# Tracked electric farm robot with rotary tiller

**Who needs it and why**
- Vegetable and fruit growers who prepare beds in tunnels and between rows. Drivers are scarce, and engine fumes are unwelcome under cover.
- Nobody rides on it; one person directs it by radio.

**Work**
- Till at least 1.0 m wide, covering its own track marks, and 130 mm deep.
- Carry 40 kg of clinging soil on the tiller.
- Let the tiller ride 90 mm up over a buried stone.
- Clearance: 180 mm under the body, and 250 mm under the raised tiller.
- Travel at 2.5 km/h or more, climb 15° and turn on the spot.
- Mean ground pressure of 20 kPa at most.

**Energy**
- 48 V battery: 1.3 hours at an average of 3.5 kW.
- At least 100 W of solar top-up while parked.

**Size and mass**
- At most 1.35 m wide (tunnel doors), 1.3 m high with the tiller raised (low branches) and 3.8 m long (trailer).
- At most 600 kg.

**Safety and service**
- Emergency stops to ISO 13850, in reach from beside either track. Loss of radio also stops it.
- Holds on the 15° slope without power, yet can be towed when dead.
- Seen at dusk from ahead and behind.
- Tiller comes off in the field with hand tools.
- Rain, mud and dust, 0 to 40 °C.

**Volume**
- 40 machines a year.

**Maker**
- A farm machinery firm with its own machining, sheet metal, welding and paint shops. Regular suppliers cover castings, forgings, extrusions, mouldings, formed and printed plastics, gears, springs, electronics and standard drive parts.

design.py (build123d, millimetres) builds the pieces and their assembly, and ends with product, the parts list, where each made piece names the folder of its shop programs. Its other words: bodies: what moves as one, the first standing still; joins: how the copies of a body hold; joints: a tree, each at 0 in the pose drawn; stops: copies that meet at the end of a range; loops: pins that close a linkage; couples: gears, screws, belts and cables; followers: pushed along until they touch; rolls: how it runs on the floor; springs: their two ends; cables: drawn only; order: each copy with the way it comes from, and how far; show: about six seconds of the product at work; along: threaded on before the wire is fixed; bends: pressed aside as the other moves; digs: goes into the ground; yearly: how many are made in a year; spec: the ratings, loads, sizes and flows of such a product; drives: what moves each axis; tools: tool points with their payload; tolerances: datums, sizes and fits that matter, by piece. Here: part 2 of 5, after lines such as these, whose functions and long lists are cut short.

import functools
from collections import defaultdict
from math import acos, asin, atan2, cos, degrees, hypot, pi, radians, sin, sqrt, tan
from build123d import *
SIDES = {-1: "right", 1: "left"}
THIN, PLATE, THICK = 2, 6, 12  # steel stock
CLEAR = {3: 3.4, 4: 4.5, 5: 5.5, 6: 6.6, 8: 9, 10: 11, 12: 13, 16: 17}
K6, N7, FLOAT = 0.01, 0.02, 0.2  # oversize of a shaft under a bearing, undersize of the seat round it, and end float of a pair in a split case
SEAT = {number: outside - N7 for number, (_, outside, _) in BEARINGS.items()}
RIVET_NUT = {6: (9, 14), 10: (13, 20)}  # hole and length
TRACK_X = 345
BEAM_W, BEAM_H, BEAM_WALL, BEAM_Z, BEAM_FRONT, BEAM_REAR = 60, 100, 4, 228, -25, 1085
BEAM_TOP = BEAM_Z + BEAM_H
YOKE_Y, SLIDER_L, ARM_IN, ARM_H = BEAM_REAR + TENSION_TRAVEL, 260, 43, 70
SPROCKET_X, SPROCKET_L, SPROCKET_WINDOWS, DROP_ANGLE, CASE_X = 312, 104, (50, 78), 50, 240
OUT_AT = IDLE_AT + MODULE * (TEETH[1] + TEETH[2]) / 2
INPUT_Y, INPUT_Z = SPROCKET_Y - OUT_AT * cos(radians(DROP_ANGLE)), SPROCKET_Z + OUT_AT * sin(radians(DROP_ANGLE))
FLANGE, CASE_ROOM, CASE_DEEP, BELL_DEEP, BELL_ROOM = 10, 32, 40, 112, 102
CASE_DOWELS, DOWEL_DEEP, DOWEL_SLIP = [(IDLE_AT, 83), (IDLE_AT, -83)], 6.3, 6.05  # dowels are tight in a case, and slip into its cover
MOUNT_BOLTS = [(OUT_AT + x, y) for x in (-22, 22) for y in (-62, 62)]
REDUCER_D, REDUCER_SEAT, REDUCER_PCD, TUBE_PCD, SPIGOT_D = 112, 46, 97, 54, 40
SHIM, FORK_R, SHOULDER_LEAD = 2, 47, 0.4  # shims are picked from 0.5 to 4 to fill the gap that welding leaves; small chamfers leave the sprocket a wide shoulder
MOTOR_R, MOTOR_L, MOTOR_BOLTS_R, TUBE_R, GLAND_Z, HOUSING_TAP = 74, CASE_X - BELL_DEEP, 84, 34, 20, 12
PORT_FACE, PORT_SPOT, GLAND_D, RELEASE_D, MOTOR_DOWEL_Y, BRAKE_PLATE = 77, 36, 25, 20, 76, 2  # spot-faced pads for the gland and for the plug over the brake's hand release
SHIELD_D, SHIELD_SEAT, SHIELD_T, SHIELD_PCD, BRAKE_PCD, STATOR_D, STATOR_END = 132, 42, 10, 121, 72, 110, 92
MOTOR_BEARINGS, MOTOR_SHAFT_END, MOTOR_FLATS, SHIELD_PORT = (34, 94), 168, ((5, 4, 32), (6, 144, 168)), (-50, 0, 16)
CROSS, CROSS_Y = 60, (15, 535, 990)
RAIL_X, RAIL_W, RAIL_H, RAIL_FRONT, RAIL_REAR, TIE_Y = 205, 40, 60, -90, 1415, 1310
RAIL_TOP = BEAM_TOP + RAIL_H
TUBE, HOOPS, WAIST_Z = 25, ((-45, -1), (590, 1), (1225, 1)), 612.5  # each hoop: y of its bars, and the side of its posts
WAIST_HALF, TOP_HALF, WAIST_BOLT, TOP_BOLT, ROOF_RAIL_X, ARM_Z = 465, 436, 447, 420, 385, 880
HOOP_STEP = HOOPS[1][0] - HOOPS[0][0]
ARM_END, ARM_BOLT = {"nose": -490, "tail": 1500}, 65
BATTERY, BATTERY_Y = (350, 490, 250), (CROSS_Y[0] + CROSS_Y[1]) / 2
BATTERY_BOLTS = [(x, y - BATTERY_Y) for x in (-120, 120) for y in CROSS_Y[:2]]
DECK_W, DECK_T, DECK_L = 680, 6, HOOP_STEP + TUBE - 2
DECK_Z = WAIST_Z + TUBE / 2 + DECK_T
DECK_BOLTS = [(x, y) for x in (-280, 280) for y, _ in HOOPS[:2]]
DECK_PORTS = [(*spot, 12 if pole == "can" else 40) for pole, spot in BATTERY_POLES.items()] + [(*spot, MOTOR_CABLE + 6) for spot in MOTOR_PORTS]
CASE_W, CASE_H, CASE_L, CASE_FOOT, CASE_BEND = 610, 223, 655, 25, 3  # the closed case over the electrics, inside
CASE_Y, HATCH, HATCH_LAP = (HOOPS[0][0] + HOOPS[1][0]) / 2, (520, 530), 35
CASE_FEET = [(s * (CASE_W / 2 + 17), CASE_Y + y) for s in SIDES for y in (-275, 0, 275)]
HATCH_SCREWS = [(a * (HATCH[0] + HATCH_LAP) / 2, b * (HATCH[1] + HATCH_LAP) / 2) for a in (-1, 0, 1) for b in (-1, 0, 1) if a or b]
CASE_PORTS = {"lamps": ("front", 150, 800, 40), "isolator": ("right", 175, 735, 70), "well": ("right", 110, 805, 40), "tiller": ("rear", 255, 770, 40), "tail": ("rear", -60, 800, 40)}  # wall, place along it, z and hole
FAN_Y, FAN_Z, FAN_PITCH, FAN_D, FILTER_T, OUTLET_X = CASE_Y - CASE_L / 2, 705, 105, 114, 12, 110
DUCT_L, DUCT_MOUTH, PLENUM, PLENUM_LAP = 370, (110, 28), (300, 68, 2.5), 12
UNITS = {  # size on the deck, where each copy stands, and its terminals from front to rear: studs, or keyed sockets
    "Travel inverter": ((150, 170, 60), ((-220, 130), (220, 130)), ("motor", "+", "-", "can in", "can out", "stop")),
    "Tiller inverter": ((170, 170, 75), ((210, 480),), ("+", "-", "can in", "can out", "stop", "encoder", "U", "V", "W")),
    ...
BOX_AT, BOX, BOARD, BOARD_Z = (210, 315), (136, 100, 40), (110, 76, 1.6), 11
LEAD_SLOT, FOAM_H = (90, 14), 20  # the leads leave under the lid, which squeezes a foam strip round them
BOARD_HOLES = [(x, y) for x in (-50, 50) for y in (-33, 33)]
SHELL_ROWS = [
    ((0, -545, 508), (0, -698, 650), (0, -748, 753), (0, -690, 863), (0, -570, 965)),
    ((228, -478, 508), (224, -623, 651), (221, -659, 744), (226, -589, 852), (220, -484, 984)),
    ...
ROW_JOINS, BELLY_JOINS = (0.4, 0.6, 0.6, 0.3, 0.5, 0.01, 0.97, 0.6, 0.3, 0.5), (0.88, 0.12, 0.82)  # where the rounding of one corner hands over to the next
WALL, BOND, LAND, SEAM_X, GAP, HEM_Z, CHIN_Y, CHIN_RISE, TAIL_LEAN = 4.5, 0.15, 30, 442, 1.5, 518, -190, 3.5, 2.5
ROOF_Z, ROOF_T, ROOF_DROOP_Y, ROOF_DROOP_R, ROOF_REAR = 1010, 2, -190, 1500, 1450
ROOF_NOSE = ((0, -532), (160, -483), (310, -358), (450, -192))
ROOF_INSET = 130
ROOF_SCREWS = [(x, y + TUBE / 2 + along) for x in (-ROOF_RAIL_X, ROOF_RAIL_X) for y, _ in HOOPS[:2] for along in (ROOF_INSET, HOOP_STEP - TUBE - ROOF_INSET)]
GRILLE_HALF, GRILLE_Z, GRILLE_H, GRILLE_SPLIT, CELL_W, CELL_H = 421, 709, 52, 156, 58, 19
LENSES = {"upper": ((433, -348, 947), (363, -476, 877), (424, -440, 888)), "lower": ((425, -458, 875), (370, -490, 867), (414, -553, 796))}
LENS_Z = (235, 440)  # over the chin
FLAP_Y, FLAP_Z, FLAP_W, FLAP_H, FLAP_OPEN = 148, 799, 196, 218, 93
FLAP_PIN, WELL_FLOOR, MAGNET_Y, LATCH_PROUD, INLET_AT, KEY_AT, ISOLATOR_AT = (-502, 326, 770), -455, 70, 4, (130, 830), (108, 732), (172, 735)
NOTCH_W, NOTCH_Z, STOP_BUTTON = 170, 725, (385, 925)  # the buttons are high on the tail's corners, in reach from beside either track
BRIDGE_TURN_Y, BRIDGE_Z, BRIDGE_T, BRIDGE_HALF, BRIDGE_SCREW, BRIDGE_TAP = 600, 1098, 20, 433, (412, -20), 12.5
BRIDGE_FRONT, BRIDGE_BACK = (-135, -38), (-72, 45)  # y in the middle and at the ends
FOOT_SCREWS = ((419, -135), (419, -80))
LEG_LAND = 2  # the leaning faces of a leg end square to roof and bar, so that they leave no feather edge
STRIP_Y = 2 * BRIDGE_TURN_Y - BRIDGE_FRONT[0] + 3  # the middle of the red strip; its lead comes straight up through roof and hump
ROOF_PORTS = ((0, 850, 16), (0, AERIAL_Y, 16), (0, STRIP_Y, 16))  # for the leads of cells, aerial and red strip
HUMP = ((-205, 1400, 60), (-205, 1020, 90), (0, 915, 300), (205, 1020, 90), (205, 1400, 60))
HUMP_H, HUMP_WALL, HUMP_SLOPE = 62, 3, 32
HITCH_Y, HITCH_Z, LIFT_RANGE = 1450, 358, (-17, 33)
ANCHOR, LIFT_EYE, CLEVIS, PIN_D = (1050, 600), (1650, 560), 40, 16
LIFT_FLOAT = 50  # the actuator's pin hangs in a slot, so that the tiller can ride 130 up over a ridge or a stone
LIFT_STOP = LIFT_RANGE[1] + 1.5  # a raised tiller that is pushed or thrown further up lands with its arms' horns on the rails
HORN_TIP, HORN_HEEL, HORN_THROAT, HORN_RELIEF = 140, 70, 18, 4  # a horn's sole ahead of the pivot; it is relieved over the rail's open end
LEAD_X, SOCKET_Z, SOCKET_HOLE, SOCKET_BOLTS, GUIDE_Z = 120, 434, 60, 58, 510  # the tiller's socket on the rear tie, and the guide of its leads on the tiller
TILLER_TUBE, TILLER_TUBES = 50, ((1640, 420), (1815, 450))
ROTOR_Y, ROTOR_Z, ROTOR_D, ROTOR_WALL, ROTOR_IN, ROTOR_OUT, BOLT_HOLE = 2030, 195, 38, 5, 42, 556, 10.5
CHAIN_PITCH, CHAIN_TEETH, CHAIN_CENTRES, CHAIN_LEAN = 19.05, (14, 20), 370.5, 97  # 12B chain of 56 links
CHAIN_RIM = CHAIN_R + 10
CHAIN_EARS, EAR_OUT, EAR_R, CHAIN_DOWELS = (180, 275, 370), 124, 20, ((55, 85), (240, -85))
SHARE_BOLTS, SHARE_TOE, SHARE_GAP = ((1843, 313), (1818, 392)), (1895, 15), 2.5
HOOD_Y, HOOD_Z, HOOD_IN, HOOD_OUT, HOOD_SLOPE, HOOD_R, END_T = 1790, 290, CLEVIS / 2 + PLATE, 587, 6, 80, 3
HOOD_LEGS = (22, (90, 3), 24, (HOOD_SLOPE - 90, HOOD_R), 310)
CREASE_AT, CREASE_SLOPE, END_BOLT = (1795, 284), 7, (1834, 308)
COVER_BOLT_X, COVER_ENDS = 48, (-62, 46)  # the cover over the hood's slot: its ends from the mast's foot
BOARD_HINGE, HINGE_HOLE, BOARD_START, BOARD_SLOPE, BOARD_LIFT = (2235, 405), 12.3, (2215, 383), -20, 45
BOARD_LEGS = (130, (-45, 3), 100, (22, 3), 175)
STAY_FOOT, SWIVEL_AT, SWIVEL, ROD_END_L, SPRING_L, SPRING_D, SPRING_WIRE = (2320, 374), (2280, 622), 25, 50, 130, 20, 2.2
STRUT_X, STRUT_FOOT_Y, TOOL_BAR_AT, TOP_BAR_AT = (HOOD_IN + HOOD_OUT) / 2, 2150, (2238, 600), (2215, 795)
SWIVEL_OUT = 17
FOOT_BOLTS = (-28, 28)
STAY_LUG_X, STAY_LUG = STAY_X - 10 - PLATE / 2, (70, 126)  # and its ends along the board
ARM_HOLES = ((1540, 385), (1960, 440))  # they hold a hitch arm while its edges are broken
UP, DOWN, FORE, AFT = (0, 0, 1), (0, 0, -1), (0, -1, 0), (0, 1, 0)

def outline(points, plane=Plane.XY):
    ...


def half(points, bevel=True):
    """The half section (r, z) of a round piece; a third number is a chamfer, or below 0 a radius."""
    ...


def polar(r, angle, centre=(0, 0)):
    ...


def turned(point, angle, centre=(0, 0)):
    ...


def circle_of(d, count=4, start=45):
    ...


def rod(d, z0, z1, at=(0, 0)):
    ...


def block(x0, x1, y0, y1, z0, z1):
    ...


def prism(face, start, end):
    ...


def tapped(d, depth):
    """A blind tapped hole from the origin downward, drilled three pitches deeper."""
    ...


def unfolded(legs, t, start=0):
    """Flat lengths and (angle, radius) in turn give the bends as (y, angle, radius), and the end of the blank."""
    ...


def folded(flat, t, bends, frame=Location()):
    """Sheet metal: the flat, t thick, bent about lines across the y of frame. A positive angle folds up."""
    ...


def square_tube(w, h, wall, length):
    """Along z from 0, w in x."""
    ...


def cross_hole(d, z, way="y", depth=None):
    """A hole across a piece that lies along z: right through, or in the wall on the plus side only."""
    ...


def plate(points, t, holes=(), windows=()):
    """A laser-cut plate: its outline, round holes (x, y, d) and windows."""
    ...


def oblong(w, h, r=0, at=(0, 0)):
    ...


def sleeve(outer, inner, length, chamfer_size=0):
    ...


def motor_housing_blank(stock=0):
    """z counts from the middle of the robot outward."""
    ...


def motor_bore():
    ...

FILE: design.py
def motor_port(way):
    """On the spot face of the gland (-1) or of the plug (1), z outward."""
    return Plane((way * PORT_FACE, 0, GLAND_Z), x_dir=UP, z_dir=(way, 0, 0)).location


def make_motor_housing():
    """Both halves are alike: each one's tight dowel slips into the other."""
    with BuildPart() as housing:
        add(motor_housing_blank())
        revolve(half([(0, 0), *motor_bore(), (0, MOTOR_L + 6)]), Axis.Z, mode=Mode.SUBTRACT)
        revolve(half([(SPIGOT_D / 2 - 0.03, MOTOR_L), (SPIGOT_D / 2 - 0.03, MOTOR_L + 5), (SPIGOT_D / 2 - 1.03, MOTOR_L + 6), (TUBE_R, MOTOR_L + 6), (TUBE_R, MOTOR_L)]), Axis.Z, mode=Mode.SUBTRACT)
        add([rod(CLEAR[8], 0, FLANGE, spot) for spot in circle_of(2 * MOTOR_BOLTS_R)], mode=Mode.SUBTRACT)
        add([Pos(*spot, MOTOR_L) * tapped(6, HOUSING_TAP) for spot in circle_of(TUBE_PCD)], mode=Mode.SUBTRACT)
        add([Location((*spot, SHIELD_SEAT), (180, 0, 0)) * tapped(5, HOUSING_TAP) for spot in circle_of(SHIELD_PCD, 3, 30)], mode=Mode.SUBTRACT)
        add([motor_port(way) * hole for way, d in ((-1, GLAND_D), (1, RELEASE_D)) for hole in (rod(d, -20, 0), rod(PORT_SPOT, 0, 4))], mode=Mode.SUBTRACT)
        add([rod(6, 0, DOWEL_DEEP, (0, MOTOR_DOWEL_Y)), rod(DOWEL_SLIP, 0, DOWEL_DEEP, (0, -MOTOR_DOWEL_Y))], mode=Mode.SUBTRACT)
    return housing.part


def make_motor_shield():
    """Carries the inner bearing and the brake; the motor's leads pass through the odd hole."""
    seat, back = SEAT["6003"] / 2, SHIELD_SEAT - SHIELD_T
    with BuildPart() as shield:
        revolve(half([(15, back), (SHIELD_D / 2 - 0.03, back, 0.5), (SHIELD_D / 2 - 0.03, SHIELD_SEAT, 1), (23, SHIELD_SEAT), (23, SHIELD_SEAT + 2), (seat, SHIELD_SEAT + 2, 0.5), (seat, MOTOR_BEARINGS[0] - FLOAT), (15, MOTOR_BEARINGS[0] - FLOAT)]), Axis.Z)
        add([rod(CLEAR[5], back, SHIELD_SEAT, spot) for spot in circle_of(SHIELD_PCD, 3, 30)] + [rod(4, back, SHIELD_SEAT, spot) for spot in circle_of(BRAKE_PCD, 3, 0)], mode=Mode.SUBTRACT)
        add(rod(SHIELD_PORT[2], back, SHIELD_SEAT, SHIELD_PORT[:2]), mode=Mode.SUBTRACT)
    return shield.part


def make_motor_shaft():
    (inner, outer), seat = MOTOR_BEARINGS, 8.5 + K6 / 2
    with BuildPart() as shaft:
        revolve(half([(0, MOTOR_FLATS[0][1]), (5.98, MOTOR_FLATS[0][1], 0.5), (5.98, inner - 1), (seat, inner - 1, 0.5), (seat, inner + 10), (11, inner + 10, 0.5), (11, outer, 0.5), (seat, outer), (seat, outer + 11, 0.5),
                      (6.98, outer + 11), (6.98, MOTOR_SHAFT_END, 0.5), (0, MOTOR_SHAFT_END)]), Axis.Z)
        add([block(x, 10, -10, 10, z0, z1) for x, z0, z1 in MOTOR_FLATS], mode=Mode.SUBTRACT)
    return shaft.part


def on_case(x, y):
    """A point of the drop case's plan in the side view."""
    return turned((INPUT_Y + x, INPUT_Z + y), -DROP_ANGLE, (INPUT_Y, INPUT_Z))


def fork_mouth():
    """Round the snout of a drop cover, and open toward the motor."""
    return [(-42, FORK_R, 4), (FORK_R, FORK_R, FORK_R - 1), (FORK_R, -FORK_R, FORK_R - 1), (-42, -FORK_R, 4)]


def make_axle_shim():
    """Slides in from below, between the cover's pad and the bracket"""
    return plate([(-42, 76, 6), *fork_mouth(), (-42, -76, 6), (76, -76, 50), (76, 76, 50)], SHIM, [(x - OUT_AT, y, CLEAR[10]) for x, y in MOUNT_BOLTS])


def make_drive_bracket():
    """The axle drops into its fork from ahead and above."""
    fork = [(-42, 80, 8), *fork_mouth(), (-42, -80, 8), (45, -80, 30), (85, -35, 40)]
    level, rear = BEAM_TOP - CROSS / 2, CROSS_Y[0] + 48
    edge = [(*on_case(OUT_AT + x, y), r) for x, y, r in fork] + [(rear, level - 46, 8), (rear, level + 46, 8), (*on_case(OUT_AT + 20, 95), 40)]
    return plate(edge, THICK, [(*on_case(*spot), CLEAR[10]) for spot in MOUNT_BOLTS], [oblong(CROSS + 0.4, CROSS + 0.4, 4, (CROSS_Y[0], level))])


# Chassis and body frame


def drilled_tube(w, h, wall, length, holes):
    with BuildPart() as tube:
        add(square_tube(w, h, wall, length))
        add([cross_hole(*hole) for hole in holes], mode=Mode.SUBTRACT)
    return tube.part


CROSS_L, TOP_Z, M6_NUT = 2 * TRACK_X - BEAM_W, ROOF_Z - ROOF_T - TUBE / 2, RIVET_NUT[6][0]
ARM_L = {"nose": HOOPS[0][0] - 1.5 * TUBE - ARM_END["nose"], "tail": ARM_END["tail"] - HOOPS[2][0] - 1.5 * TUBE}
TUBES = {  # w, h, wall, length, and holes as (d, place along it, way, 0 if in one wall only); a hole of 4 vents the weld, and the others take rivet nuts
    "cross member": (CROSS, CROSS, 3, CROSS_L, [(RIVET_NUT[10][0], CROSS_L / 2 + x, "y", 0) for x, _ in BATTERY_BOLTS[::2]]),
    "frame rail": (RAIL_W, RAIL_H, 3, RAIL_REAR - RAIL_FRONT, []),
    "track beam": (BEAM_W, BEAM_H, BEAM_WALL, BEAM_REAR - BEAM_FRONT, []),
    "fork slider": (BEAM_W - 2 * BEAM_WALL - 2, BEAM_H - 2 * BEAM_WALL - 2, BEAM_WALL, SLIDER_L, []),
    "rear tie": (RAIL_W, RAIL_H, 3, 2 * RAIL_X - RAIL_W, [(4, 40, "x", 0)]),
    "hoop post": (TUBE, TUBE, 2, TOP_Z + TUBE / 2 - 3 - RAIL_TOP, [(4, 12, "x", 0)]),
    "waist bar": (TUBE, TUBE, 2, 2 * WAIST_HALF, [(M6_NUT, WAIST_HALF + x, "x", 0) for x in (-WAIST_BOLT, WAIST_BOLT)] + [(M6_NUT, WAIST_HALF + x, "y", 0) for x, _ in DECK_BOLTS[::2]]),
    "waist stub": (TUBE, TUBE, 2, WAIST_HALF - RAIL_X + 20, [(M6_NUT, WAIST_BOLT - RAIL_X + 20, "x", 0)]),
    "top bar": (TUBE, TUBE, 2, 2 * TOP_HALF, [(M6_NUT, TOP_HALF + x, "x", 0) for x in (-TOP_BOLT, TOP_BOLT)]),
    "roof rail": (TUBE, TUBE, 2, HOOP_STEP - TUBE, [(M6_NUT, z, "y", 0) for z in (ROOF_INSET, HOOP_STEP - TUBE - ROOF_INSET)]),
    "nose arm": (TUBE, TUBE, 2, ARM_L["nose"], [(M6_NUT, ARM_L["nose"] - ARM_BOLT, "y", 0)]),
    "tail arm": (TUBE, TUBE, 2, ARM_L["tail"], [(M6_NUT, ARM_L["tail"] - ARM_BOLT, "y", 0)]),
    "tiller cross tube": (TILLER_TUBE, TILLER_TUBE, 3, 2 * RAIL_X - PLATE, [(4, 60, "x", 0)]),
    "tool bar": (30, 30, 2, 2 * STRUT_X - PLATE, [(4, 60, "x", 0)]),
}


def make_cross_member():
    return drilled_tube(*TUBES["cross member"])


def make_frame_rail():
    return square_tube(*TUBES["frame rail"][:4])


def make_rear_tie():
    return drilled_tube(*TUBES["rear tie"])


def make_hoop_post():
    return drilled_tube(*TUBES["hoop post"])


def make_waist_bar():
    return drilled_tube(*TUBES["waist bar"])


def make_waist_stub():
    return drilled_tube(*TUBES["waist stub"])


def make_top_bar():
    return drilled_tube(*TUBES["top bar"])


def make_roof_rail():
    return drilled_tube(*TUBES["roof rail"])


def make_nose_arm():
    return drilled_tube(*TUBES["nose arm"])


def make_tail_arm():
    return drilled_tube(*TUBES["tail arm"])


def roof_under(y):
    return ROOF_Z - ROOF_T - ROOF_DROOP_R + sqrt(ROOF_DROOP_R**2 - min(y - ROOF_DROOP_Y, 0) ** 2)


def make_roof_tongue():
    """Carries the drooping front of the roof."""
    root, tip = HOOPS[0][0] - TUBE / 2, -470
    with BuildPart() as tongue:
        with BuildSketch():
            with BuildLine():
                Polyline((tip, roof_under(tip) - 0.3), (tip, roof_under(tip) - 14), (ROOF_DROOP_Y, TOP_Z - 20), (root, TOP_Z - 20), (root, roof_under(root) - 0.3), (ROOF_DROOP_Y, roof_under(root) - 0.3))
                ThreePointArc(*[(y, roof_under(y) - 0.3) for y in (ROOF_DROOP_Y, -330, tip)])
            make_face()
        extrude(amount=PLATE)
    return tongue.part


def make_hitch_lug():
    return plate([(-120, -20, 4), (-30, -20), (-20, -30, 10), (30, -30, 29), (30, 30, 29), (-20, 30, 10), (-30, 20), (-120, 20, 4)], PLATE, [(0, 0, PIN_D + 0.3)])


def make_tow_eye():
    """On the face of the front cross member"""
    return plate([(0, -26), (0, 26), (-72, 26, 25), (-72, -26, 25)], THICK, [(-46, 0, 26)])


def make_anchor_plate():
    """Holds the foot of the lift actuator, between the third cross member and the rear tie."""
    (y, z), front = ANCHOR, CROSS_Y[2] - CROSS / 2 + 5
    edge = [(front, BEAM_TOP), (TIE_Y - RAIL_W / 2, BEAM_TOP), (TIE_Y - RAIL_W / 2, RAIL_TOP), (y + 36, z - 85, 40), (y + 24, z + 25, 22), (y - 30, z + 25, 22)]
    return plate(edge, PLATE, [(y, z, PIN_D + 0.3)], [[(front + 42, BEAM_TOP + 36, 12), (TIE_Y - 45, BEAM_TOP + 36, 8), (y - 8, z - 112, 12)]])


def make_cable_stay():
    """Stands on the rear tie, close to the hitch's pivot, and carries the tiller's socket."""
    holes = [(0, SOCKET_Z, SOCKET_HOLE + 0.5)] + [(*spot[:2], CLEAR[6]) for spot in oblong(SOCKET_BOLTS, SOCKET_BOLTS, at=(0, SOCKET_Z))]
    return plate([(-42, RAIL_TOP), (42, RAIL_TOP), (42, SOCKET_Z + 42, 10), (-42, SOCKET_Z + 42, 10)], PLATE, holes)


def tray_flat():
    bends, end = unfolded((40, (90, 3), BATTERY[0] + 2, (90, 3), 40), THIN)
    with BuildSketch() as flat:
        add(outline(oblong(CROSS_Y[1] - CROSS_Y[0] + CROSS, end, 4, (0, end / 2))))
        with Locations(*[(y, end / 2 + x) for x, y in BATTERY_BOLTS]):
            Circle(CLEAR[10] / 2, mode=Mode.SUBTRACT)
        with Locations((-150, end / 2), (150, end / 2)):
            Circle(6, mode=Mode.SUBTRACT)
    return flat.face(), THIN, bends


def make_battery_tray():
    """The belly plate under the battery, with two drains."""
    return folded(*tray_flat())


def unit_holes(size):
    w, length, _ = size
    return [(x, y) for x in ((-w / 2 + 12, w / 2 - 12) if w > 100 else (0,)) for y in (-length / 2 - 7, length / 2 + 7)]


def deck_taps():
    taps = [(x + dx, y + dy) for size, spots, _ in UNITS.values() for x, y in spots for dx, dy in unit_holes(size)]
    return taps + [(BOX_AT[0] + side * (BOX[0] / 2 + 8), BOX_AT[1]) for side in SIDES] + CASE_FEET


def make_deck():
    """Carries the electrics, and spreads the heat of the inverters."""
    holes = [(*spot, CLEAR[6]) for spot in DECK_BOLTS] + list(DECK_PORTS) + [(*spot, 5) for spot in deck_taps()]
    return plate(oblong(DECK_W, DECK_L, 3, (0, CASE_Y)), DECK_T, holes)


def electrics_case_flat():
    """Foot, left wall, top with the hatch, right wall and foot follow each other along y; x runs aft from the middle."""
    wall, up, down = CASE_H - 2 * CASE_BEND - THIN, (90, CASE_BEND), (-90, CASE_BEND)
    bends, end = unfolded((CASE_FOOT, up, wall, down, CASE_W - 2 * CASE_BEND, down, wall, up, CASE_FOOT), THIN)
    inset = CASE_W / 2 + THIN + CASE_BEND + CASE_FOOT - abs(CASE_FEET[0][0])
    holes = [(y - CASE_Y, inset if x > 0 else end - inset, CLEAR[5]) for x, y in CASE_FEET] + [(y, end / 2 + x, M6_NUT) for x, y in HATCH_SCREWS]
    holes += [(y - CASE_Y, bends[3][0] - (z - DECK_Z - THIN - CASE_BEND), d) for side, y, z, d in CASE_PORTS.values() if side == "right"]
    with BuildSketch() as flat:
        add(outline(oblong(CASE_L, end, 3, (0, end / 2))))
        add(outline(oblong(*HATCH[::-1], 20, (0, end / 2))), mode=Mode.SUBTRACT)
        for x, y, d in holes:
            with Locations((x, y)):
                Circle(d / 2, mode=Mode.SUBTRACT)
    return flat.face(), THIN, bends


def make_electrics_case():
    """Keeps mud and water off the deck; the fan holds it under the pressure of filtered air."""
    return folded(*electrics_case_flat())


def case_end(which, air_x):
    """In the view from the front, with the opening of its filter at air_x."""
    w, top = CASE_W / 2, DECK_Z + CASE_H
    holes = [(air_x, FAN_Z, FAN_D)] + [(*spot[:2], CLEAR[4]) for spot in oblong(FAN_PITCH, FAN_PITCH, at=(air_x, FAN_Z))]
    return plate([(-w, DECK_Z), (w, DECK_Z), (w, top, CASE_BEND), (-w, top, CASE_BEND)], THIN, holes + [port for side, *port in CASE_PORTS.values() if side == which])


def make_case_front():
    return case_end("front", 0)


def make_case_rear():
    return case_end("rear", OUTLET_X)


def make_case_lid():
    return plate(oblong(HATCH[0] + 2 * HATCH_LAP, HATCH[1] + 2 * HATCH_LAP, 12), THIN, [(*spot, CLEAR[6]) for spot in HATCH_SCREWS])


def case_port(name):
    """On the outside of its wall, z inward."""
    side, place, z, _ = CASE_PORTS[name]
    return across(-CASE_W / 2 - THIN, place, z) if side == "right" else along(place, FAN_Y, z) if side == "front" else along(place, FAN_Y + CASE_L, z, -1)


def make_air_duct():
    """From the fan's filter forward, into the plenum behind the grille."""
    with BuildPart() as duct:
        with BuildSketch():
            RectangleRounded(120, 120, 5)
            with GridLocations(FAN_PITCH, FAN_PITCH, 2, 2):
                Circle(CLEAR[4] / 2, mode=Mode.SUBTRACT)
        extrude(amount=4)
        for wall, mode in ((0, Mode.ADD), (2, Mode.SUBTRACT)):
            rings = [Pos(0, (GRILLE_Z - FAN_Z) * z / DUCT_L, z) * Face(Wire([Edge.make_ellipse(w - wall, h - wall)])) for z, w, h in ((0, 58.1, 58), (40, 59, 57), (200, 84, 42), (DUCT_L, *DUCT_MOUTH))]
            loft(rings, mode=mode)
    return duct.part


def make_controller_box():
    w, length, h = BOX
    with BuildPart() as box:
        extrude(outline(oblong(w, length, 8)), h)
        extrude(outline(oblong(w + 32, 20, 6)), 4)
        add(prism(outline(oblong(w - 6, length - 6, 5)), 3, h), mode=Mode.SUBTRACT)
        add([rod(8, 0, BOARD_Z, spot) for spot in BOARD_HOLES] + [rod(9, 0, h, spot[:2]) for spot in oblong(w - 12, length - 12)])
        add([rod(2.3, 2, BOARD_Z, spot) for spot in BOARD_HOLES] + [rod(2.3, h - 10, h, spot[:2]) for spot in oblong(w - 12, length - 12)], mode=Mode.SUBTRACT)
        add([rod(CLEAR[5], 0, 4, (side * (w / 2 + 8), 0)) for side in SIDES], mode=Mode.SUBTRACT)
        add(block(-LEAD_SLOT[0] / 2, LEAD_SLOT[0] / 2, -length, length, h - LEAD_SLOT[1], h), mode=Mode.SUBTRACT)
    return box.part


def make_controller_lid():
    return plate(oblong(*BOX[:2], 8), 3, [(*spot[:2], CLEAR[3]) for spot in oblong(BOX[0] - 12, BOX[1] - 12)])


def make_controller_board():
    return plate(oblong(*BOARD[:2], 2), BOARD[2], [(*spot, 3.2) for spot in BOARD_HOLES])



RING = len(SHELL_ROWS) * 2 - 2
RING_JOINS = [*ROW_JOINS, *(1 - join for join in ROW_JOINS[::-1])]
COLUMN_JOINS, CORNER_ROWS = (0, *BELLY_JOINS, 1), (3, 8)
NOSE_PATCHES, FLANK_PATCHES, TAIL_PATCHES, SIDE_PATCH = range(-4, 5), range(2, 10), range(8, 13), range(6, 7)
CHIN = Location((0, CHIN_Y, HEM_Z), (-CHIN_RISE, 0, 0))  # the nose stands on this plane while its top is routed
TAIL_RIM = Location((0, ROOF_REAR, ROOF_Z), (-TAIL_LEAN, 0, 0)) * Pos(0, 0, -ROOF_Z)  # the tail is trimmed in one plane, from the roof's edge down to the hem


def patch(net, i, j):
    """The three by three control points of the patch round row i and column j."""
    def span(a, b, c, before, after):
        return a + (b - a) * before, b, b + (c - b) * after

    rows = [span(*net[k % RING][j - 1:j + 2], COLUMN_JOINS[j - 1], COLUMN_JOINS[j]) for k in (i - 1, i, i + 1)]
    return list(zip(*[span(*column, RING_JOINS[(i - 1) % RING], RING_JOINS[i % RING]) for column in zip(*rows)]))


def blend(three, s, t):
    return three[0] * ((1 - s) * (1 - t)) + three[1] * (s + t - 2 * s * t) + three[2] * (s * t)


def inward(points, u, v):
    slope = lambda three, t: (three[1] - three[0]) * (1 - t) + (three[2] - three[1]) * t
    return blend([slope(row, v) for row in points], u, u).cross(slope([blend(row, v, v) for row in points], u)).normalized()


@functools.cache
def shell_net():
    """The control points of the skin; each row ends in the land that lies beside the roof."""
    rows = [[Vector(*p) for p in row] for row in SHELL_ROWS] + [[Vector(-x, y, z) for x, y, z in row] for row in SHELL_ROWS[-2:0:-1]]
    for i, row in enumerate(rows):
        run = (rows[(i + 1) % RING][4] - row[4]).normalized() + (row[4] - rows[i - 1][4]).normalized()
        row.append(row[4] + Vector(-run.Y, run.X, 0).normalized() * (2 * LAND / run.length) + Vector(0, 0, 2.5))
    return rows


@functools.cache
def strip(i, start, end):
    """The four patches up row i, between two shares of their width: the control points, and for each the step that takes the patch 1 mm inward."""
    through, patches = lambda a, middle, b: (a, middle * 2 - (a + b) / 2, b), []
    for j in range(1, 5):
        points = [[blend(column, s, t) for column in zip(*patch(shell_net(), i, j))] for s, t in ((start, start), (start, end), (end, end))]
        rows = [through(*[inward(points, u, v) for v in (0, 0.5, 1)]) for u in (0, 0.5, 1)]
        patches.append((points, list(zip(*[through(*column) for column in zip(*rows)]))))
    return patches


def skin_patches(depth, rows):
    """The tight corners of nose and tail are taken in thirds."""
    counts = {i % RING: 3 if min(i % RING, -i % RING) in CORNER_ROWS else 1 for i in rows}
    strips = [strip(i, k / count, (k + 1) / count) for i, count in counts.items() for k in range(count)]
    return [[[[point + step * depth for point, step in zip(*pair)] for pair in zip(*one)] for one in patches] for patches in strips]


def bezier(rows):
    return Face.make_bezier_surface([list(row) for row in rows])


@functools.cache
def layer(outer, inner, patches):
    """What lies between two depths under the skin."""
    a, b = skin_patches(outer, patches), skin_patches(inner, patches)
    faces = [bezier(points) for side in (a, b) for column in side for points in column]
    faces += [bezier([[row[k] for row in side[n][k]] for side in (a, b)]) for n in range(len(a)) for k in (0, -1)]
    faces += [bezier([side[k][j][k] for side in (a, b)]) for j in range(4) for k in (0, -1)]
    return Solid(Shell(faces))


@functools.cache
def room(depth):
    """All that lies deeper than depth under the skin, closed above and below."""
    columns = skin_patches(depth, range(RING))
    faces = [bezier(points) for column in columns for points in column]
    for k, level, shrink in ((0, 480, 0.97), (-1, 1060, 0.92)):
        rims = [[row[k] for row in column[k]] for column in columns]
        lids = [[Vector(p.X * shrink, BRIDGE_TURN_Y + (p.Y - BRIDGE_TURN_Y) * (1 + shrink) / 2, level) for p in rim] for rim in rims]
        faces += [bezier(pair) for pair in zip(rims, lids)] + [Face(Wire([Edge.make_bezier(*lid) for lid in lids]))]
    return Solid(Shell(faces))


def largest(shape):
    return max(shape.solids(), key=lambda solid: solid.volume)


def roof_plan(inset=0, rear=ROOF_REAR, reach=lambda y: y):
    """The opening in the top of the shell, less inset; reach unrolls the droop."""
    tip, shoulder, cheek, corner = [(x, y + inset * lift) for (x, y), lift in zip(ROOF_NOSE, (1, 1.25, 1.4, 1.6))]
    at = lambda point, hand: Vector(hand * point[0], reach(point[1]))
    edges = [Edge.make_three_point_arc(at(shoulder, -1), at(tip, 1), at(shoulder, 1))]
    for hand in SIDES:
        edges += [Edge.make_three_point_arc(*[at(p, hand) for p in (shoulder, cheek, corner)]), Edge.make_line(at(corner, hand), (hand * corner[0], rear - inset))]
    face = Face(Wire(edges + [Edge.make_line((-corner[0], rear - inset), (corner[0], rear - inset))]))
    return face if face.normal_at().Z > 0 else -face


def grille_opening(grow=0):
    w, h = GRILLE_HALF + grow, GRILLE_H / 2 + grow
    return outline([(-w, GRILLE_Z - h, 36 + grow), (w, GRILLE_Z - h, 36 + grow), (w, GRILLE_Z + h, 14 + grow), (-w, GRILLE_Z + h, 14 + grow)], Plane.XZ)


def over_chin(y, z):
    return (CHIN.inverse() * Pos(0, y, z)).position.Y


def roof_opening():
    return CHIN * roof_plan(reach=lambda y: over_chin(y, roof_under(y)))


def lens_opening(which, hand, grow=0):
    face = outline([(hand * x, over_chin(y, z), 3.2) for x, y, z in LENSES[which]])
    face = Face(face.outer_wire().offset_2d(grow)) if grow else face
    return CHIN * (face if face.normal_at().Z > 0 else -face)


def flap_opening(grow=0):
    w, h = FLAP_W / 2 + grow, FLAP_H / 2 + grow
    return outline([(FLAP_Y - w, FLAP_Z - h, 80 + grow), (FLAP_Y + w, FLAP_Z - h, 80 + grow), (FLAP_Y + w, FLAP_Z + h, 48 + grow), (FLAP_Y - w, FLAP_Z + h, 48 + grow)], Plane.YZ)


def tail_notch():
    return TAIL_RIM * outline([(-NOTCH_W / 2, HEM_Z - 30), (NOTCH_W / 2, HEM_Z - 30), (NOTCH_W / 2, NOTCH_Z + 8, 40), (-NOTCH_W / 2, NOTCH_Z + 8, 40)], Plane.XZ)


@functools.cache
def button_plane(hand):
    """On the outside of the tail, z outward."""
    hits = layer(0, WALL, TAIL_PATCHES).find_intersection_points(Axis((hand * STOP_BUTTON[0], 2000, STOP_BUTTON[1]), FORE))
    point, normal = max(hits, key=lambda hit: hit[0].Y)
    return Plane(point, z_dir=normal if normal.Y > 0 else -normal)


def make_nose():
    with BuildPart() as nose:
        add(layer(0, WALL, NOSE_PATCHES))
        add(CHIN * block(GAP / 2 - SEAM_X, SEAM_X - GAP / 2, -700, 120, 0, 600), mode=Mode.INTERSECT)
        add(prism(roof_opening(), 390, 550), mode=Mode.SUBTRACT)
        add(prism(grille_opening(), 450, 800), mode=Mode.SUBTRACT)
        add([prism(lens_opening(which, hand), *LENS_Z) for which in LENSES for hand in SIDES], mode=Mode.SUBTRACT)
    return largest(nose.part)


def make_tail():
    with BuildPart() as tail:
        add(layer(0, WALL, TAIL_PATCHES))
        add(TAIL_RIM * block(GAP / 2 - SEAM_X, SEAM_X - GAP / 2, 0, 300, HEM_Z, 1050), mode=Mode.INTERSECT)
        add(prism(tail_notch(), -300, 10), mode=Mode.SUBTRACT)
        add([button_plane(hand) * rod(22.5, -15, 15) for hand in SIDES], mode=Mode.SUBTRACT)
    return largest(tail.part)


def make_left_flank():
    with BuildPart() as flank:
        add(layer(0, WALL, FLANK_PATCHES))
        add(block(SEAM_X + GAP / 2, 600, -700, 1700, HEM_Z, 1050), mode=Mode.INTERSECT)
    return largest(flank.part)


def make_right_flank():
    with BuildPart() as flank:
        add(make_left_flank().mirror(Plane.YZ))
        add(prism(flap_opening(), -600, -470), mode=Mode.SUBTRACT)
    return largest(flank.part)


def right_side(outer, inner):
    return layer(outer, inner, SIDE_PATCH).mirror(Plane.YZ)


def make_charge_flap():
    with BuildPart() as flap:
        add(right_side(0, WALL))
        add(prism(flap_opening(-GAP), -600, -470), mode=Mode.INTERSECT)
    return flap.part


def make_flap_arm():
    """A gooseneck that is bonded along the back of the flap; its tip holds a magnet"""
    x, y, z = FLAP_PIN
    with BuildPart() as arm:
        with BuildSketch(Plane((x, y, z - 18))):
            with BuildLine():
                CenterArc((0, 0), 110, -105, 100)
                CenterArc((0, 0), 100, -105, 100)
                Line(polar(100, -105), polar(110, -105))
                Line(polar(100, -5), polar(110, -5))
            make_face()
            add(outline([turned(p, -5) for p in ((0, -4), (110, -4), (110, 4), (0, 4))]))
            Circle(7)
            Circle(2.15, mode=Mode.SUBTRACT)
        extrude(amount=36)
        add(block(-540, x - 8, FLAP_Y - FLAP_W / 2 + 10, y - 102, z - 18, z + 18))
        add(room(WALL + BOND), mode=Mode.INTERSECT)
        add(Plane((x - 8, MAGNET_Y, z), z_dir=(-1, 0, 0)) * rod(10.1, 0, 3), mode=Mode.SUBTRACT)
    return arm.part

def make_charge_well():
    """Bonded behind the opening; holds the inlet, the key switch, the isolator, the hinge pin and the push latch"""
    x, y, z = FLAP_PIN
    with BuildPart() as well:
        add([prism(flap_opening(9), -560, WELL_FLOOR + 4), block(-560, WELL_FLOOR + 4, FLAP_Y, y + 14, z - 30, z + 30)])
        add(room(WALL + BOND), mode=Mode.INTERSECT)
        add([prism(flap_opening(3), -560, WELL_FLOOR), block(-560, WELL_FLOOR + 4, y - 116, y + 20, z - 18.4, z + 18.4)], mode=Mode.SUBTRACT)
        add(block(x - 8 + LATCH_PROUD, WELL_FLOOR + 4, FLAP_Y - FLAP_W / 2 - 4, MAGNET_Y + 9, z - 9, z + 9))
        add([Plane((x - 8, MAGNET_Y, z), z_dir=(1, 0, 0)) * rod(10.1, 0, 70), rod(4.05, z - 30, z + 30, (x, y))], mode=Mode.SUBTRACT)
        add([Plane((WELL_FLOOR, *spot), z_dir=(1, 0, 0)) * rod(d, 0, 4) for spot, d in ((INLET_AT, 40.5), (KEY_AT, 22.5), (ISOLATOR_AT, 40.5))], mode=Mode.SUBTRACT)
    return well.part


def make_flank_rib():
    """Bonded inside a flank, and bolted to a hoop"""
    low, top = WAIST_Z - 16, TOP_Z + 9
    web = outline([(WAIST_BOLT - 16, low, 4), (560, low), (560, top), (TOP_BOLT - 14, top, 3), (TOP_BOLT - 14, top - 32, 8), (472, 890, 60), (482, 700, 60), (WAIST_BOLT - 16, low + 40, 8)], Plane.XZ)
    with BuildPart() as inside:
        add(prism(web, -300, -300 + THICK))
        add(room(WALL + BOND), mode=Mode.INTERSECT)
    with BuildPart() as rib:
        with BuildSketch():
            add(Plane.XZ.offset(-300).to_local_coords(inside.faces().sort_by(Axis.Y)[-1]))
            with Locations((WAIST_BOLT, WAIST_Z), (TOP_BOLT, TOP_Z)):
                Circle(CLEAR[6] / 2, mode=Mode.SUBTRACT)
        extrude(amount=THICK, dir=UP)
    return rib.part


def panel_block(end, hand):
    """Bonded inside the nose or the tail; it slides onto an arm of the frame"""
    x, tip, way = hand * RAIL_X, ARM_END[end], -1 if end == "nose" else 1
    with BuildPart() as part:
        add(block(x - 30, x + 30, tip - way * (ARM_BOLT + 20), tip + way * 200, ARM_Z - 20, ARM_Z + 20))
        add(room(WALL + BOND), mode=Mode.INTERSECT)
        add(prism(outline(oblong(TUBE + 0.6, TUBE + 0.6, 2, (x, ARM_Z - 0.3)), Plane.XZ), *sorted((way * (ARM_BOLT + 20) - tip, -way * 2 - tip))), mode=Mode.SUBTRACT)
        add(rod(CLEAR[6], ARM_Z, ARM_Z + 20, (x, tip - way * ARM_BOLT)), mode=Mode.SUBTRACT)
    return part.part


def make_left_nose_block():
    return panel_block("nose", 1)


def make_right_nose_block():
    return make_left_nose_block().mirror(Plane.YZ)


def make_left_tail_block():
    return panel_block("tail", 1)


def make_right_tail_block():
    return make_left_tail_block().mirror(Plane.YZ)


def grille(x0, x1):
    """A length of the honeycomb; its rim is bonded behind the nose. The middle one's cells are open, and let the cooling air in. In three lengths for the printer"""
    cell = [(-CELL_W / 2, 0), (-CELL_W / 2 + 11, -CELL_H / 2), (CELL_W / 2 - 11, -CELL_H / 2), (CELL_W / 2, 0), (CELL_W / 2 - 11, CELL_H / 2), (-CELL_W / 2 + 11, CELL_H / 2)]
    step, rise = CELL_W - 6, CELL_H + 4
    spots = [(k * step, GRILLE_Z + rise * (n + k % 2 / 2)) for k in range(-8, 9) for n in ((-1, 0) if k % 2 else (-1, 0, 1)) if x0 - step < k * step < x1 + step]
    cells = [face for x, z in spots for face in (outline([(x + dx, z + dz) for dx, dz in cell], Plane.XZ) & grille_opening(-3)).faces()]
    with BuildPart() as part:
        add(layer(WALL + BOND, WALL + 9, NOSE_PATCHES))
        add(prism(grille_opening(8), 450, 800) & block(x0, x1, -800, 0, 0, 1000), mode=Mode.INTERSECT)
        add([prism(face, 450, 800) if abs(face.center().X) < PLENUM[0] / 2 - CELL_W / 2 else prism(face, 450, 800).cut(room(WALL + 5)) for face in cells], mode=Mode.SUBTRACT)
    return largest(part.part)


def make_middle_grille():
    return grille(-GRILLE_SPLIT, GRILLE_SPLIT)


@functools.cache
def make_left_grille():
    return grille(GRILLE_SPLIT + 0.3, SEAM_X)


def make_right_grille():
    return make_left_grille().mirror(Plane.YZ)


def make_air_plenum():
    """Bonded behind the open cells; it slips over the duct's mouth as the nose goes on, and drains at its floor"""
    (w, h, wall), rear = PLENUM, FILTER_T + DUCT_L - PLENUM_LAP - FAN_Y
    with BuildPart() as plenum:
        add(prism(outline(oblong(w, h, 10, (0, GRILLE_Z)), Plane.XZ), rear, 800))
        add(prism(outline(oblong(w - 2 * wall, h - 2 * wall, 10 - wall, (0, GRILLE_Z)), Plane.XZ), rear + wall, 800), mode=Mode.SUBTRACT)
        with BuildSketch(Plane.XZ.offset(rear)):
            with Locations((0, GRILLE_Z)):
                Ellipse(DUCT_MOUTH[0] + 1, DUCT_MOUTH[1] + 2)
        extrude(amount=wall, mode=Mode.SUBTRACT)
        add(rod(6, GRILLE_Z - h, GRILLE_Z, (0, -rear - 40)), mode=Mode.SUBTRACT)
        add(room(WALL + 9 + BOND), mode=Mode.INTERSECT)
    return plenum.part


def lamp_plane(which, hand):
    """At the back of a lens, z outward."""
    a, b, c = (Vector(hand * x, y, z) for x, y, z in LENSES[which])
    out = (b - a).cross(c - a).normalized() * hand
    return Plane((a + b + c) / 3 - out * 18, z_dir=out)


@functools.cache
def lens(which):
    with BuildPart() as part:
        add(layer(-0.5, WALL + 1, NOSE_PATCHES) & prism(lens_opening(which, 1, -0.3), *LENS_Z))
        add(layer(WALL + BOND, WALL + 3, NOSE_PATCHES) & prism(lens_opening(which, 1, 4), *LENS_Z))
        add((lamp_plane(which, 1) * rod(14, 0, 40)) & room(WALL + 2))
        add(lamp_plane(which, 1) * rod(8.1, 0, 8), mode=Mode.SUBTRACT)
    return largest(part.part)


def make_left_upper_lens():
    return lens("upper")


def make_left_lower_lens():
    return lens("lower")


def make_right_upper_lens():
    return lens("upper").mirror(Plane.YZ)


def make_right_lower_lens():
    return lens("lower").mirror(Plane.YZ)


def bridge_places():
    """The front bridge, and the same turned round at the rear."""
    return Location(), Pos(0, 2 * BRIDGE_TURN_Y, 0) * Rot(0, 0, 180)


def roof_holes():
    foot = [(*spot, CLEAR[6]) for spot in FOOT_SCREWS] + [(*BRIDGE_SCREW, 18)]
    feet = [(hand * x, y if front else 2 * BRIDGE_TURN_Y - y, d) for x, y, d in foot for hand in SIDES for front in (True, False)]
    return feet + [(*spot, CLEAR[6]) for spot in ROOF_SCREWS] + list(ROOF_PORTS)


def roof_outline(reach=lambda y: y):
    return (roof_plan(GAP, reach=reach) & outline(oblong(2 * SEAM_X - GAP, 5000))).face()


def make_roof():
    centre = ROOF_Z - ROOF_T - ROOF_DROOP_R
    with BuildPart() as roof:
        with BuildSketch(Plane.YZ):
            with Locations((ROOF_DROOP_Y, centre)):
                Circle(ROOF_DROOP_R + ROOF_T)
                Circle(ROOF_DROOP_R, mode=Mode.SUBTRACT)
            add(outline([(-600, 900), (ROOF_DROOP_Y, 900), (ROOF_DROOP_Y, 1100), (-600, 1100)]), mode=Mode.INTERSECT)
            add(outline([(ROOF_DROOP_Y, ROOF_Z - ROOF_T), (ROOF_REAR, ROOF_Z - ROOF_T), (ROOF_REAR, ROOF_Z), (ROOF_DROOP_Y, ROOF_Z)]))
        extrude(amount=SEAM_X, both=True)
        add(prism(roof_outline(), 900, 1100), mode=Mode.INTERSECT)
        add([rod(d, 1000, 1020, (x, y)) for x, y, d in roof_holes()], mode=Mode.SUBTRACT)
    return roof.part


def hump_form(depth, below=0):
    """All of the hump that lies deeper than depth under its skin."""
    base = Face(outline(HUMP).outer_wire().offset_2d(below * tan(radians(HUMP_SLOPE)) - depth / cos(radians(HUMP_SLOPE)))) if depth else outline(HUMP)
    with BuildPart() as form:
        extrude(base.translate((0, 0, -below)), HUMP_H - depth + below, dir=UP, taper=HUMP_SLOPE)
        fillet(form.edges().group_by(Axis.Z)[-1], 16 - depth)
    return form.part


def make_roof_hump():
    """Covers the aerial."""
    with BuildPart() as hump:
        add(hump_form(0))
        add(hump_form(HUMP_WALL, 2), mode=Mode.SUBTRACT)
        add(rod(12, HUMP_H - 10, HUMP_H + 1, (0, STRIP_Y)), mode=Mode.SUBTRACT)
    return hump.part


def bow_edge(ys, reach=BRIDGE_HALF):
    """An arc across the robot through y in the middle and y at the ends of the bridge."""
    radius = (BRIDGE_HALF**2 + (ys[1] - ys[0]) ** 2) / (2 * (ys[1] - ys[0]))
    return [(x, ys[0] + radius - sqrt(radius**2 - x**2)) for x in (-reach, 0, reach)]


def make_bridge_bar():
    front, back = bow_edge(BRIDGE_FRONT), bow_edge(BRIDGE_BACK)
    with BuildPart() as bar:
        with BuildSketch() as plan:
            with BuildLine():
                ThreePointArc(*front)
                ThreePointArc(*back)
                Line(front[0], back[0])
                Line(front[2], back[2])
            make_face()
            fillet(plan.vertices(), 8)
        extrude(amount=BRIDGE_T, dir=UP)
        add([Location((hand * BRIDGE_SCREW[0], BRIDGE_SCREW[1], 0), (180, 0, 0)) * tapped(6, BRIDGE_TAP) for hand in SIDES], mode=Mode.SUBTRACT)
    return bar.part


def make_left_bridge_leg():
    """As it stands under the front bridge; a bore from below takes the bar's screw and the lead of the light strip."""
    foot = outline([(397, -178, 5), (440, -156, 8), (440, 0, 8), (397, -6, 5)], Plane.XY.offset(ROOF_Z))
    top = outline([(390, -56, 5), (BRIDGE_HALF, -39, 8), (BRIDGE_HALF, 44, 8), (390, 22, 5)], Plane.XY.offset(BRIDGE_Z))
    with BuildPart() as leg:
        loft([foot, foot.translate((0, 0, LEG_LAND)), top.translate((0, 0, -LEG_LAND)), top], ruled=True)
        add(rod(17, ROOF_Z - ROOF_T, ROOF_Z, BRIDGE_SCREW))
        add([rod(13, ROOF_Z - ROOF_T, BRIDGE_Z - 8, BRIDGE_SCREW), rod(CLEAR[6], ROOF_Z, BRIDGE_Z, BRIDGE_SCREW)] + [rod(7, ROOF_Z, ROOF_Z + 16, spot) for spot in FOOT_SCREWS], mode=Mode.SUBTRACT)
        add(Plane((BRIDGE_SCREW[0], BRIDGE_SCREW[1], BRIDGE_Z - 22), z_dir=(-1, 0, 0)) * rod(6, 0, 30), mode=Mode.SUBTRACT)
    return leg.part


def make_right_bridge_leg():
    return make_left_bridge_leg().mirror(Plane.YZ)


# Hitch and tiller


def hood_top(y):
    """The height of the hood's flat top."""
    lip, (_, bend), rise = HOOD_LEGS[:3]
    start = polar(HOOD_R + THIN, 90 + HOOD_SLOPE, (HOOD_Y + lip + bend + THIN + HOOD_R, HOOD_Z + THIN + bend + rise))
    return start[1] + (y - start[0]) * tan(radians(HOOD_SLOPE))


def on_chain_case(x, y):
    """A point of the chain case's plan in the side view; y points forward."""
    return turned((ROTOR_Y + x, ROTOR_Z + y), CHAIN_LEAN, (ROTOR_Y, ROTOR_Z))


def clip_pin(d, grip, groove, clip):
    """A headed pin, from under its head downward, grooved for a DIN 6799 clip."""
    with BuildPart() as pin:
        revolve(half([(0, 4), (d / 2 + 4, 4, 1), (d / 2 + 4, 0), (d / 2 - 0.04, 0), (d / 2 - 0.04, -grip), (groove / 2, -grip), (groove / 2, -grip - clip - 0.1), (d / 2 - 0.04, -grip - clip - 0.1),
                      (d / 2 - 0.04, -grip - 6, 1), (0, -grip - 6)]), Axis.Z)
    return pin.part


PINS = {"hitch pin": (PIN_D, CLEVIS + 2 * PLATE + 0.5, 12, 1.3), "board pin": (12, END_T + PLATE + 1.5, 9, 1.1), "stay pin": (12, PLATE + 18.5, 9, 1.1)}


def make_hitch_pin():
    return clip_pin(*PINS["hitch pin"])


def make_board_pin():
    return clip_pin(*PINS["board pin"])


def make_stay_pin():
    return clip_pin(*PINS["stay pin"])


def make_hitch_boss():
    return sleeve(36, 22, CLEVIS - 2, 0.5)


def make_hitch_arm():
    """From the pivot over both cross tubes onto the hood; the horn ahead of the pivot is the upper stop"""
    (front, front_z), (rear, rear_z) = TILLER_TUBES
    sole = (HITCH_Y - HORN_TIP, RAIL_TOP, 10), (HITCH_Y - HORN_HEEL, RAIL_TOP, 60), (HITCH_Y - HORN_THROAT, RAIL_TOP + HORN_RELIEF, 6)
    horn = [turned(point, -LIFT_STOP, (HITCH_Y, HITCH_Z)) for point in sole]
    edge = [(HITCH_Y - 28, HITCH_Z - 36, 26), (front + 30, front_z - 42, 60), (rear + 20, rear_z - 36, 20), (1895, hood_top(1895)), (2150, hood_top(2150)), (2150, hood_top(2150) + 16, 8),
            (rear + 30, rear_z + 38, 60), (front - 25, front_z + 42, 60), *horn, (HITCH_Y - 28, HITCH_Z + 22, 26)]
    return plate(edge, PLATE, [(HITCH_Y, HITCH_Z, 36.4), *((*spot, CLEAR[6]) for spot in ARM_HOLES)])


def make_tiller_cross_tube():
    return drilled_tube(*TUBES["tiller cross tube"])


def make_lift_plate():
    """Joins the actuator's eye, the cross tubes, the hood, the share and the three ears of the chain case"""
    (front, front_z), (rear, rear_z), (y, z) = *TILLER_TUBES, LIFT_EYE
    inner, pull = EAR_OUT - EAR_R, degrees(atan2(z - ANCHOR[1], y - ANCHOR[0]))
    edge = [(front - 42, front_z - 42, 12), (HOOD_Y - 8, rear_z - 62, 30), (HOOD_Y - 8, HOOD_Z - 8, 8), (*on_chain_case(CHAIN_EARS[0] - 62, inner + 30), 12), (*on_chain_case(CHAIN_EARS[0] - 24, inner), 12),
            (*on_chain_case(CHAIN_EARS[-1] + 26, inner), 12), (*on_chain_case(CHAIN_EARS[-1] + 26, inner + 44), 20), (1775, z - 12, 50), (y + LIFT_FLOAT + 14, z + 28, 40), (y - 28, z + 28, 24)]
    holes = [(*on_chain_case(x, EAR_OUT), CLEAR[16]) for x in CHAIN_EARS] + [(*spot, CLEAR[12]) for spot in SHARE_BOLTS] + [(1728, 470, 80)]
    slot = [turned(point, pull, LIFT_EYE) for point in oblong(LIFT_FLOAT + PIN_D + 0.3, PIN_D + 0.3, PIN_D / 2, (y + LIFT_FLOAT / 2, z))]
    return plate(edge, PLATE, holes, [slot] + [oblong(TILLER_TUBE + 0.4, TILLER_TUBE + 0.4, 4, spot) for spot in TILLER_TUBES])


def make_centre_share():
    """Breaks the strip between the inner tines, and shields the chain case from the front and from below; its head closes the front of the hood's slot"""
    clear, ear = CHAIN_RIM + 12 + SHARE_GAP, EAR_OUT + EAR_R + SHARE_GAP
    sole, heel = ROTOR_Z - clear, ROTOR_Y + 30
    lead = [(HOOD_Y + 6, 414, 6), (HOOD_Y + 6, HOOD_Z - 4, 10), (1868, 262, 60), (1916, 85, 60), (*SHARE_TOE, 1), (1975, sole - 18, 60), (heel, sole - 12, 4), (heel, sole)]
    back = [(*on_chain_case(-clear * tan(radians(CHAIN_LEAN / 2)), clear), clear - 1), (*on_chain_case(CHAIN_EARS[0] - 30, clear), 10), (*on_chain_case(CHAIN_EARS[0] - 22, ear), 10), (*on_chain_case(CHAIN_EARS[0] + 56, ear), 6)]
    return plate(lead + back, CLEVIS, [(*spot, 14) for spot in SHARE_BOLTS])


def make_cable_guide():
    """On the rear cross tube of the tiller"""
    foot = TILLER_TUBES[1][1] + TILLER_TUBE / 2
    return plate([(-32, foot), (32, foot), (32, GUIDE_Z + 32, 30), (-32, GUIDE_Z + 32, 30)], PLATE, [(0, GUIDE_Z, 40)])


def hood_holes(hand):
    """From the middle of one half: two for the mast's foot, and one for the cover."""
    return (*FOOT_BOLTS, hand * (COVER_BOLT_X - STRUT_X))


def hood_flat(hand):
    """One half of the hood."""
    bends, end = unfolded(HOOD_LEGS, THIN)
    width, top_start = HOOD_OUT - HOOD_IN, HOOD_Y + HOOD_LEGS[0] + HOOD_LEGS[1][1] + THIN + HOOD_R - (HOOD_R + THIN) * sin(radians(HOOD_SLOPE))
    foot = end - HOOD_LEGS[-1] + (STRUT_FOOT_Y - top_start) / cos(radians(HOOD_SLOPE))
    with BuildSketch() as flat:
        add(outline(oblong(width, end, 0, (0, end / 2))))
        with Locations(*[(x, foot) for x in hood_holes(hand)]):
            Circle(CLEAR[8] / 2, mode=Mode.SUBTRACT)
    return flat.face(), THIN, bends


def make_left_hood():
    return folded(*hood_flat(1))


def make_right_hood():
    return folded(*hood_flat(-1))


def make_hood_cover():
    """Closes the slot by which the chain case comes in, and ties the two halves together"""
    front, rear = COVER_ENDS
    notch = [(-9, front, 1), (-9, front + 9, 3), (9, front + 9, 3), (9, front, 1)]
    return plate([(-66, front, 6), *notch, (66, front, 6), (66, rear, 6), (-66, rear, 6)], END_T, [(s * COVER_BOLT_X, 0, CLEAR[8]) for s in SIDES])


def make_hood_stiffener():
    """Under the hood, from end to end: it takes the mast's bolts, and leads their load to the hitch arm and the end plate"""
    return plate(oblong(HOOD_OUT - HOOD_IN, 80, 3), PLATE, [(x, 0, CLEAR[8]) for x in hood_holes(1)])


def end_plate_flat(hand):
    """x runs back along the crease and y down from it; below the crease the plate steps outward."""
    local = lambda y, z, *r: (lambda u, v: (u, -v, *r))(*turned((y - CREASE_AT[0], z - CREASE_AT[1]), -CREASE_SLOPE))
    bends, end = unfolded(((-25 * hand, 4), 22, (25 * hand, 4)), END_T, 2)
    top = [local(1806, 352, 40), local(1868, 408, 70), local(2262, 452, 25), local(2385, 372, 15)]
    rear = top[-1][0]
    with BuildSketch() as flat:
        add(outline([(-6, end + 8, 6), (-6, -14, 6), *top, (rear, end + 8, 10), (rear - 45, 100, 25), (210, 100, 60), (95, 72, 40)]))
        with Locations(local(*BOARD_HINGE)):
            Circle(HINGE_HOLE / 2, mode=Mode.SUBTRACT)
        with Locations(local(*END_BOLT)):
            Circle(CLEAR[8] / 2, mode=Mode.SUBTRACT)
    return flat.face(), END_T, bends


def make_left_end_plate():
    return folded(*end_plate_flat(1))


def make_right_end_plate():
    return folded(*end_plate_flat(-1))


def board_flat():
    """Two holes hold it while its edges are broken; the stay lugs are welded over them"""
    bends, end = unfolded(BOARD_LEGS, THIN)
    with BuildSketch() as flat:
        add(outline(oblong(2 * HOOD_OUT - 2, end, 3, (0, end / 2))))
        with Locations(*[(s * STAY_LUG_X, sum(STAY_LUG) / 2) for s in SIDES]):
            Circle(CLEAR[5] / 2, mode=Mode.SUBTRACT)
    return flat.face(), THIN, bends


def make_trailing_board():
    return folded(*board_flat())


def on_board(along, up=0):
    """A point over the first flat of the trailing board, in the side view."""
    return turned((BOARD_START[0] + along, BOARD_START[1] + THIN + up), BOARD_SLOPE, BOARD_START)


def make_board_ear():
    """Its horn comes down on the hood when the board is right up."""
    horn = [turned(point, -BOARD_LIFT, BOARD_HINGE) for point in ((2222, 460, 12), (2182, hood_top(2182) + 14, 5), (2182, hood_top(2182)), (2206, hood_top(2206), 5), (2212, 398, 8))]
    return plate([on_board(2), on_board(75), (*on_board(70, 20), 8), *horn], PLATE, [(*BOARD_HINGE, HINGE_HOLE)])


def make_stay_lug():
    y, z = STAY_FOOT
    return plate([*map(on_board, STAY_LUG), (y + 20, z + 14, 14), (y - 12, z + 22, 14)], PLATE, [(y, z, 12.3)])


def make_mast_strut():
    (bar, bar_z), (eye, eye_z), (top, top_z), foot = TOOL_BAR_AT, SWIVEL_AT, TOP_BAR_AT, STRUT_FOOT_Y
    level = lambda y: (y, hood_top(y) + PLATE / cos(radians(HOOD_SLOPE)))
    edge = [level(foot - 22), level(foot + 22), (bar + 22, bar_z - 30, 20), (eye + 24, eye_z - 18, 14), (eye + 20, eye_z + 26, 14), (bar + 24, eye_z + 40, 10), (top + 17, top_z + 22, 15), (top - 21, top_z + 18, 15), (bar - 22, bar_z + 8, 60)]
    return plate(edge, PLATE, [(eye, eye_z, 12.3), (top, top_z, 20.4)])


def make_mast_foot():
    return plate(oblong(80, 60, 6), PLATE, [(x, 0, CLEAR[8]) for x in FOOT_BOLTS])


def make_tool_bar():
    return drilled_tube(*TUBES["tool bar"])


def make_mast_handle():
    with BuildPart() as handle:
        Cylinder(10, 2 * STRUT_X + 36)
        chamfer(handle.edges().filter_by(GeomType.CIRCLE), 0.5)
    return handle.part


def make_stay_swivel():
    """The stay slides through its head; its stub turns in the mast."""
    grip = PLATE + 1
    with BuildPart() as swivel:
        Box(SWIVEL, SWIVEL, SWIVEL_OUT + SWIVEL / 2, align=(Align.CENTER, Align.CENTER, Align.MIN))
        revolve(half([(0, 0), (5.96, 0), (5.96, -grip), (4.5, -grip), (4.5, -grip - 1.2), (5.96, -grip - 1.2), (5.96, -grip - 5, 1), (0, -grip - 5)]), Axis.Z)
        add(cross_hole(12.5, SWIVEL_OUT, "x"), mode=Mode.SUBTRACT)
    return swivel.part


def make_stay_spring():
    return sleeve(SPRING_D, SPRING_D - 2 * SPRING_WIRE, SPRING_L)
